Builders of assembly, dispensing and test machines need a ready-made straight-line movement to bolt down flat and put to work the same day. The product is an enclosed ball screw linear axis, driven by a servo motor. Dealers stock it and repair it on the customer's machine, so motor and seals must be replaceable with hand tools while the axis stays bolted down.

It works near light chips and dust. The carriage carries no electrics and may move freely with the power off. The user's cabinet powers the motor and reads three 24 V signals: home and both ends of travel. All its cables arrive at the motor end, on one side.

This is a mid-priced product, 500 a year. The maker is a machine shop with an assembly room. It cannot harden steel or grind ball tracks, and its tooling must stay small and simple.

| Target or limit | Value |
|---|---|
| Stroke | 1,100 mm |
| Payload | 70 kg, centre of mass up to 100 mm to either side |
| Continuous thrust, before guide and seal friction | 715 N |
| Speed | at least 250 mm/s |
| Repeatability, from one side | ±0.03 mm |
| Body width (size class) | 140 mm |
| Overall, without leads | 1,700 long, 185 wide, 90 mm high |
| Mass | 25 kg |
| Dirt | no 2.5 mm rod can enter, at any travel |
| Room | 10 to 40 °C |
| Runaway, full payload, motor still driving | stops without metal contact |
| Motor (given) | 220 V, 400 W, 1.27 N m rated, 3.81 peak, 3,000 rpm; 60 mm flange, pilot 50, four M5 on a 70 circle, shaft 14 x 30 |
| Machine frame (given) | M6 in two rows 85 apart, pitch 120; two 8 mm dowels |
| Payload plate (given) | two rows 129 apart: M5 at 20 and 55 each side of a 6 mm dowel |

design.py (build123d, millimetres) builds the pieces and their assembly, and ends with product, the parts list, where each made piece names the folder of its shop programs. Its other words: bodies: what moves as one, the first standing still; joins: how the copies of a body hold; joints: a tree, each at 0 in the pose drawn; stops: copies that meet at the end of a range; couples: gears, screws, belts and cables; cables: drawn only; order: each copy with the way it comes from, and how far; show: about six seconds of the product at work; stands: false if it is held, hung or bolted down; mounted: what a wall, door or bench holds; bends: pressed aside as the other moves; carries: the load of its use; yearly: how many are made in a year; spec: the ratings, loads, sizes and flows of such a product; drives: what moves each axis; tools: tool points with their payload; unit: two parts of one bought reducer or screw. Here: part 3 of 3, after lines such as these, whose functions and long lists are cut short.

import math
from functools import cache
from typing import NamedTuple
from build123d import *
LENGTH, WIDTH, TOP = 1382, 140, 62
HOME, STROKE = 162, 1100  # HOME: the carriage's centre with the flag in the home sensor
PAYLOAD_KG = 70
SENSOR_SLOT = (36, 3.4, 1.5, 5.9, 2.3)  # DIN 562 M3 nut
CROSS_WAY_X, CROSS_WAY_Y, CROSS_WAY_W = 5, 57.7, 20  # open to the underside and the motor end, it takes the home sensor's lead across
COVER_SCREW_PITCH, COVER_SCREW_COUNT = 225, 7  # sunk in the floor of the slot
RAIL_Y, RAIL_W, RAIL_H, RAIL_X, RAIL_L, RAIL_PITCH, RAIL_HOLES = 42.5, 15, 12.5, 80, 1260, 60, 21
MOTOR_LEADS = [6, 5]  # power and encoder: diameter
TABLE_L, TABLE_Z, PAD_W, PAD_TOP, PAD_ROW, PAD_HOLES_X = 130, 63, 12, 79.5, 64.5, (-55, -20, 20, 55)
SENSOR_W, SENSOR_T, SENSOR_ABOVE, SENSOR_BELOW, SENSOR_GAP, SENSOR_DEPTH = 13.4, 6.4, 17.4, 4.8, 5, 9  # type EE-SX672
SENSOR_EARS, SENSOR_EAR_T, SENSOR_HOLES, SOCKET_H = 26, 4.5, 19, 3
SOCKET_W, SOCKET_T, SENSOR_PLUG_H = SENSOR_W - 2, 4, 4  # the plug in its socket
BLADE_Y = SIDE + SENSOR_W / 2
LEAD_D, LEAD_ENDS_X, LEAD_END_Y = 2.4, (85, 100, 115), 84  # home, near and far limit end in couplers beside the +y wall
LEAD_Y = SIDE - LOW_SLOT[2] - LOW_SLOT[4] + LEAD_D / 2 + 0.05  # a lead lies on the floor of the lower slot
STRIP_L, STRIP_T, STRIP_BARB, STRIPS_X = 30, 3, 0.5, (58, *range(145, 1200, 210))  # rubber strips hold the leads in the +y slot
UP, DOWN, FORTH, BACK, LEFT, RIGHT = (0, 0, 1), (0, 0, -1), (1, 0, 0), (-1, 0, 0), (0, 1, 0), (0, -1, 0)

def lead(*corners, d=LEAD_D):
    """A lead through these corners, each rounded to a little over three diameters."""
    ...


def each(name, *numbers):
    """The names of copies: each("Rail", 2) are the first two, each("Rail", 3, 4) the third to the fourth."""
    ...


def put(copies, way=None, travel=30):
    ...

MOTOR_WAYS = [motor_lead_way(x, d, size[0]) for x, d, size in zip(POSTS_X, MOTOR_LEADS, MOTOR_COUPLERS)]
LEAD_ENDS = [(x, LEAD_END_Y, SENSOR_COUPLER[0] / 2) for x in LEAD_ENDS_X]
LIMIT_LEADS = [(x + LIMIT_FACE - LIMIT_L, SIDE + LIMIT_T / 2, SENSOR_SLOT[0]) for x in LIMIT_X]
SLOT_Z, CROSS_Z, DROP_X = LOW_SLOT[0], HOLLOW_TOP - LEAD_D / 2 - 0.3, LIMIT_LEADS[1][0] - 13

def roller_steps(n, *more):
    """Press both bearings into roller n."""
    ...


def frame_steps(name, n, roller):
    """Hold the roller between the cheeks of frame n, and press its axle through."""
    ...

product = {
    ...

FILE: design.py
    # The servo drive, the 24 V supply and the stop circuit stand in the user's cabinet, whose cables meet five couplers:
    #   220 V three-phase from the drive, 2.7 A rated and 8.1 A peak, under its overload trip: power lead, 4 x 0.75 mm2 (U, V, W, earth). There is no brake.
    #   The machine's earth wire goes under the earth screw; the bare threads of the housings and the motor plate bond the motor to the base.
    #   5 V 0.2 A from the drive: encoder lead, three shielded pairs (5 V and 0 V, serial data, back-up battery).
    #   24 V 0.1 A from the cabinet's supply: one M8 coupler each for home, near limit and far limit (1: 24 V, 3: 0 V, 4: signal to an input of the drive).
    # Each sensor lead uses three cores of 0.14 mm2: 24 V, 0 V and the signal. The limit switches carry no motor current: an open one makes the drive
    # refuse travel in its direction. The cabinet's emergency stop opens the drive's two torque-off inputs through a safety relay. No cable moves.
    "cables": [
        # Motor: power from the terminal box's outlet, encoder from the duct's
        *[lead(*way, d=d) for way, d in zip(MOTOR_WAYS, MOTOR_LEADS)],
        # Home sensor: from its plug along the lower slot, across under the base's end, where it is laid in before the motor plate goes on, and out on the +y side
        lead((HOME, -BLADE_Y, SENSOR_SLOT[0] - SENSOR_BELOW - SOCKET_H - SENSOR_PLUG_H), (HOME, -BLADE_Y, SLOT_Z), (HOME - 20, -LEAD_Y, SLOT_Z), (CROSS_WAY_X - 1, -LEAD_Y, CROSS_Z),
             (CROSS_WAY_X - 1, LEAD_Y, CROSS_Z), (LEAD_ENDS_X[0], LEAD_Y, SLOT_Z), LEAD_ENDS[0]),
        # Near limit switch: straight down the wall
        lead(LIMIT_LEADS[0], (LEAD_ENDS_X[1], *LIMIT_LEADS[0][1:]), (LEAD_ENDS_X[1], LIMIT_LEADS[0][1], LEAD_ENDS[1][2]), LEAD_ENDS[1]),
        # Far limit switch: along the lower slot, behind the rubber strips
        lead(LIMIT_LEADS[1], (DROP_X, *LIMIT_LEADS[1][1:]), (DROP_X, LIMIT_LEADS[1][1], SLOT_Z), (DROP_X - 20, LEAD_Y, SLOT_Z), (LEAD_ENDS_X[2], LEAD_Y, SLOT_Z), LEAD_ENDS[2]),
    ],
    "order": [
        put("Base-1"),
        put(each("Rail", 2), UP, 60),
        put(each("Rail screw", 2 * RAIL_HOLES), UP, 60),
        put(each("Rail plug", 2 * RAIL_HOLES), UP, 40),
        put("Earth screw-1", LEFT, 10),
        put(each("Guide block", 2), BACK, 240),
        put(each("Guide block", 3, 4), BACK, 170),
        put(each("Port ring", 4), UP, 25),
        put(each("Housing dowel", 4), UP, 55),
        put(each("Slot nut", 2, 2), FORTH, LENGTH - HOME + 20),
        put(each("Slot nut", 1), FORTH, LENGTH - HOME),
        put("Slot nut-3", BACK, HOME),
        put("Slot nut-4", FORTH, HOME),
        {"group": "spindle", "steps": [
            put(["Ball screw-1", "Ball nut-1"]),
            put("Saddle-1", BACK, 200),
            put(each("Nut screw", 4), FORTH, 25),
            put(each("Grease plug", 2), LEFT, 8),
            put(each("Grease plug", 3, 4), RIGHT, 8),
            put(each("Table dowel", 2), UP, 10),
            put("Collar-2", BACK, 55),
            {"group": "drive end", "steps": [
                put("Drive housing-1"),
                put(["Fixed bearing outer-1", "Fixed bearing inner-1"], FORTH),
                put(["Fixed bearing outer-2", "Fixed bearing inner-2"], FORTH),
                put("Bearing cap-1", FORTH, 10),
                put(each("Cap screw", 4), FORTH, 15),
                put(each("Buffer", 2), FORTH, 10),
                put(each("Housing dowel", 5, 6), BACK, 10)]},
            put("@drive end", BACK, 65),
            put("Collar-1", BACK, 60),
            put("Lock nut-1", BACK, 55),
            put("Lock screw-1", UP, 20),
            put("Screw key-1", UP, 25),
            put("Screw hub-1", BACK, 50),
            put("Hub screw-1", UP),
            put("Spider-1", BACK, 40),
            put(["Floating bearing outer-1", "Floating bearing inner-1"], FORTH, 20),
            put("Circlip-1", FORTH, 10),
            {"group": "floating end", "steps": [
                put("Floating seat-1"),
                put(each("Band spring", 2), FORTH, 25),
                put("Tension bar-1", FORTH, 15),
                put(each("Tension screw", 2), BACK, 40),
                put(each("Buffer", 3, 4), BACK, 10)]},
            put("@floating end", FORTH, 45)]},
        put("@spindle", UP, 55),
        put(each("Foot screw", 6), UP, 60),
        put(each("Block screw", 16), UP),
        put("Side cover-1", LEFT, 35),
        put("Side cover-2", RIGHT, 35),
        put(each("Cover screw", COVER_SCREW_COUNT), LEFT, 15),
        put(each("Cover screw", COVER_SCREW_COUNT + 1, 2 * COVER_SCREW_COUNT), RIGHT, 15),
        put(each("Magnet strip", 2), UP, 5),
        put("Table-1", UP, 20),
        put(each("Table screw", 8), UP, 40),
        put(each("Grease nipple", 2), LEFT, 10),
        *[step for n in (1, 2) for step in (roller_steps(n, put(f"Roller axle-{n}", RIGHT, 115)), put(f"@roller {n}", UP, 20))],
        put("Band-1", UP, 35),
        put("Band clamp-1", BACK, 5),
        put(each("Clamp screw", 2), BACK, 12),
        put("Band clamp-2", FORTH, 5),
        put(each("Clamp screw", 3, 4), FORTH, 12),
        frame_steps("near frame", 1, 3),
        {"put": ["@near frame"], "path": [[-4, 0, 0], [0, 0, 20]]},
        put(each("Frame screw", 2), BACK),
        frame_steps("far frame", 2, 4),
        {"put": ["@far frame"], "path": [[4, 0, 0], [0, 0, 20]]},
        put(each("Frame screw", 3, 4), FORTH),
        put("Home sensor-1", RIGHT, 10),
        put(each("Sensor screw", 2), RIGHT, 20),
        put("Sensor plug-1", DOWN, 8),
        put(each("Limit switch", 2), LEFT, 10),
        put(each("Sensor screw", 3, 4), LEFT, 15),
        put(each("Slot strip", len(STRIPS_X)), LEFT, 8),
        put(each("Sensor coupler", 3), UP, 20),
        put("Far plate-1", FORTH, 10),
        put(each("Far plate screw", 4), FORTH, 15),
        put("Motor plate-1", BACK, 15),

        put(each("Motor plate screw", 4), BACK, 25),
        {"group": "motor", "steps": [
            put(["Servo case-1", "Servo rotor-1"]),
            put(each("Encoder cap screw", 4), BACK, 12),  # the motor comes with these and its key already fitted
            put("Motor key-1", UP, 10),
            put("Motor hub-1", FORTH, 15),
            put("Hub screw-2", UP, 25)]},
        put("@motor", BACK, 50),
        put(each("Motor screw", 4), BACK, 130),
        put(["Power coupler-1", "Encoder coupler-1"], LEFT, 40),
        put("Coupling cover-1", UP, 10),  # after the motor, so that its jaws enter the spider in sight
        put(each("Coupling cover screw", 2), UP, 12),
        {"group": "lid", "steps": [put("Lid-1"), put(each("Wiper", 2), DOWN, 15)]},
        put("@lid", UP, 20),
        put("Flag-1", UP, 35),
        put("Limit flag-1", LEFT, 10),
        put(each("Lid screw", 2), LEFT, 15),
        put(each("Lid screw", 3, 4), RIGHT, 15),
    ],
    "show": [{"move": {"travel": STROKE}, "seconds": 3.8, "steady": True}, {"move": {"travel": 0}, "seconds": 3.8, "steady": True}],
    "carries": [{"on": ["Table-1"], "newtons": 10 * PAYLOAD_KG}],
    "stands": False,
    "mounted": ["Base-1"],
    "spec": {"size": [1517, None, PAD_TOP], "grams": 20500, "volts": 220, "watts": 400, "mates": [["Motor plate-1", "PCD 70"]],
             "loads": [{"on": "Table-1", "newtons": 715, "way": FORTH, "at": [HOME, 0, PAD_TOP]}],
             "work": [{"drive": "screw", "by": "motor", "out": "travel", "travel": STROKE, "newtons": 715, "rated": 1270}]},
}
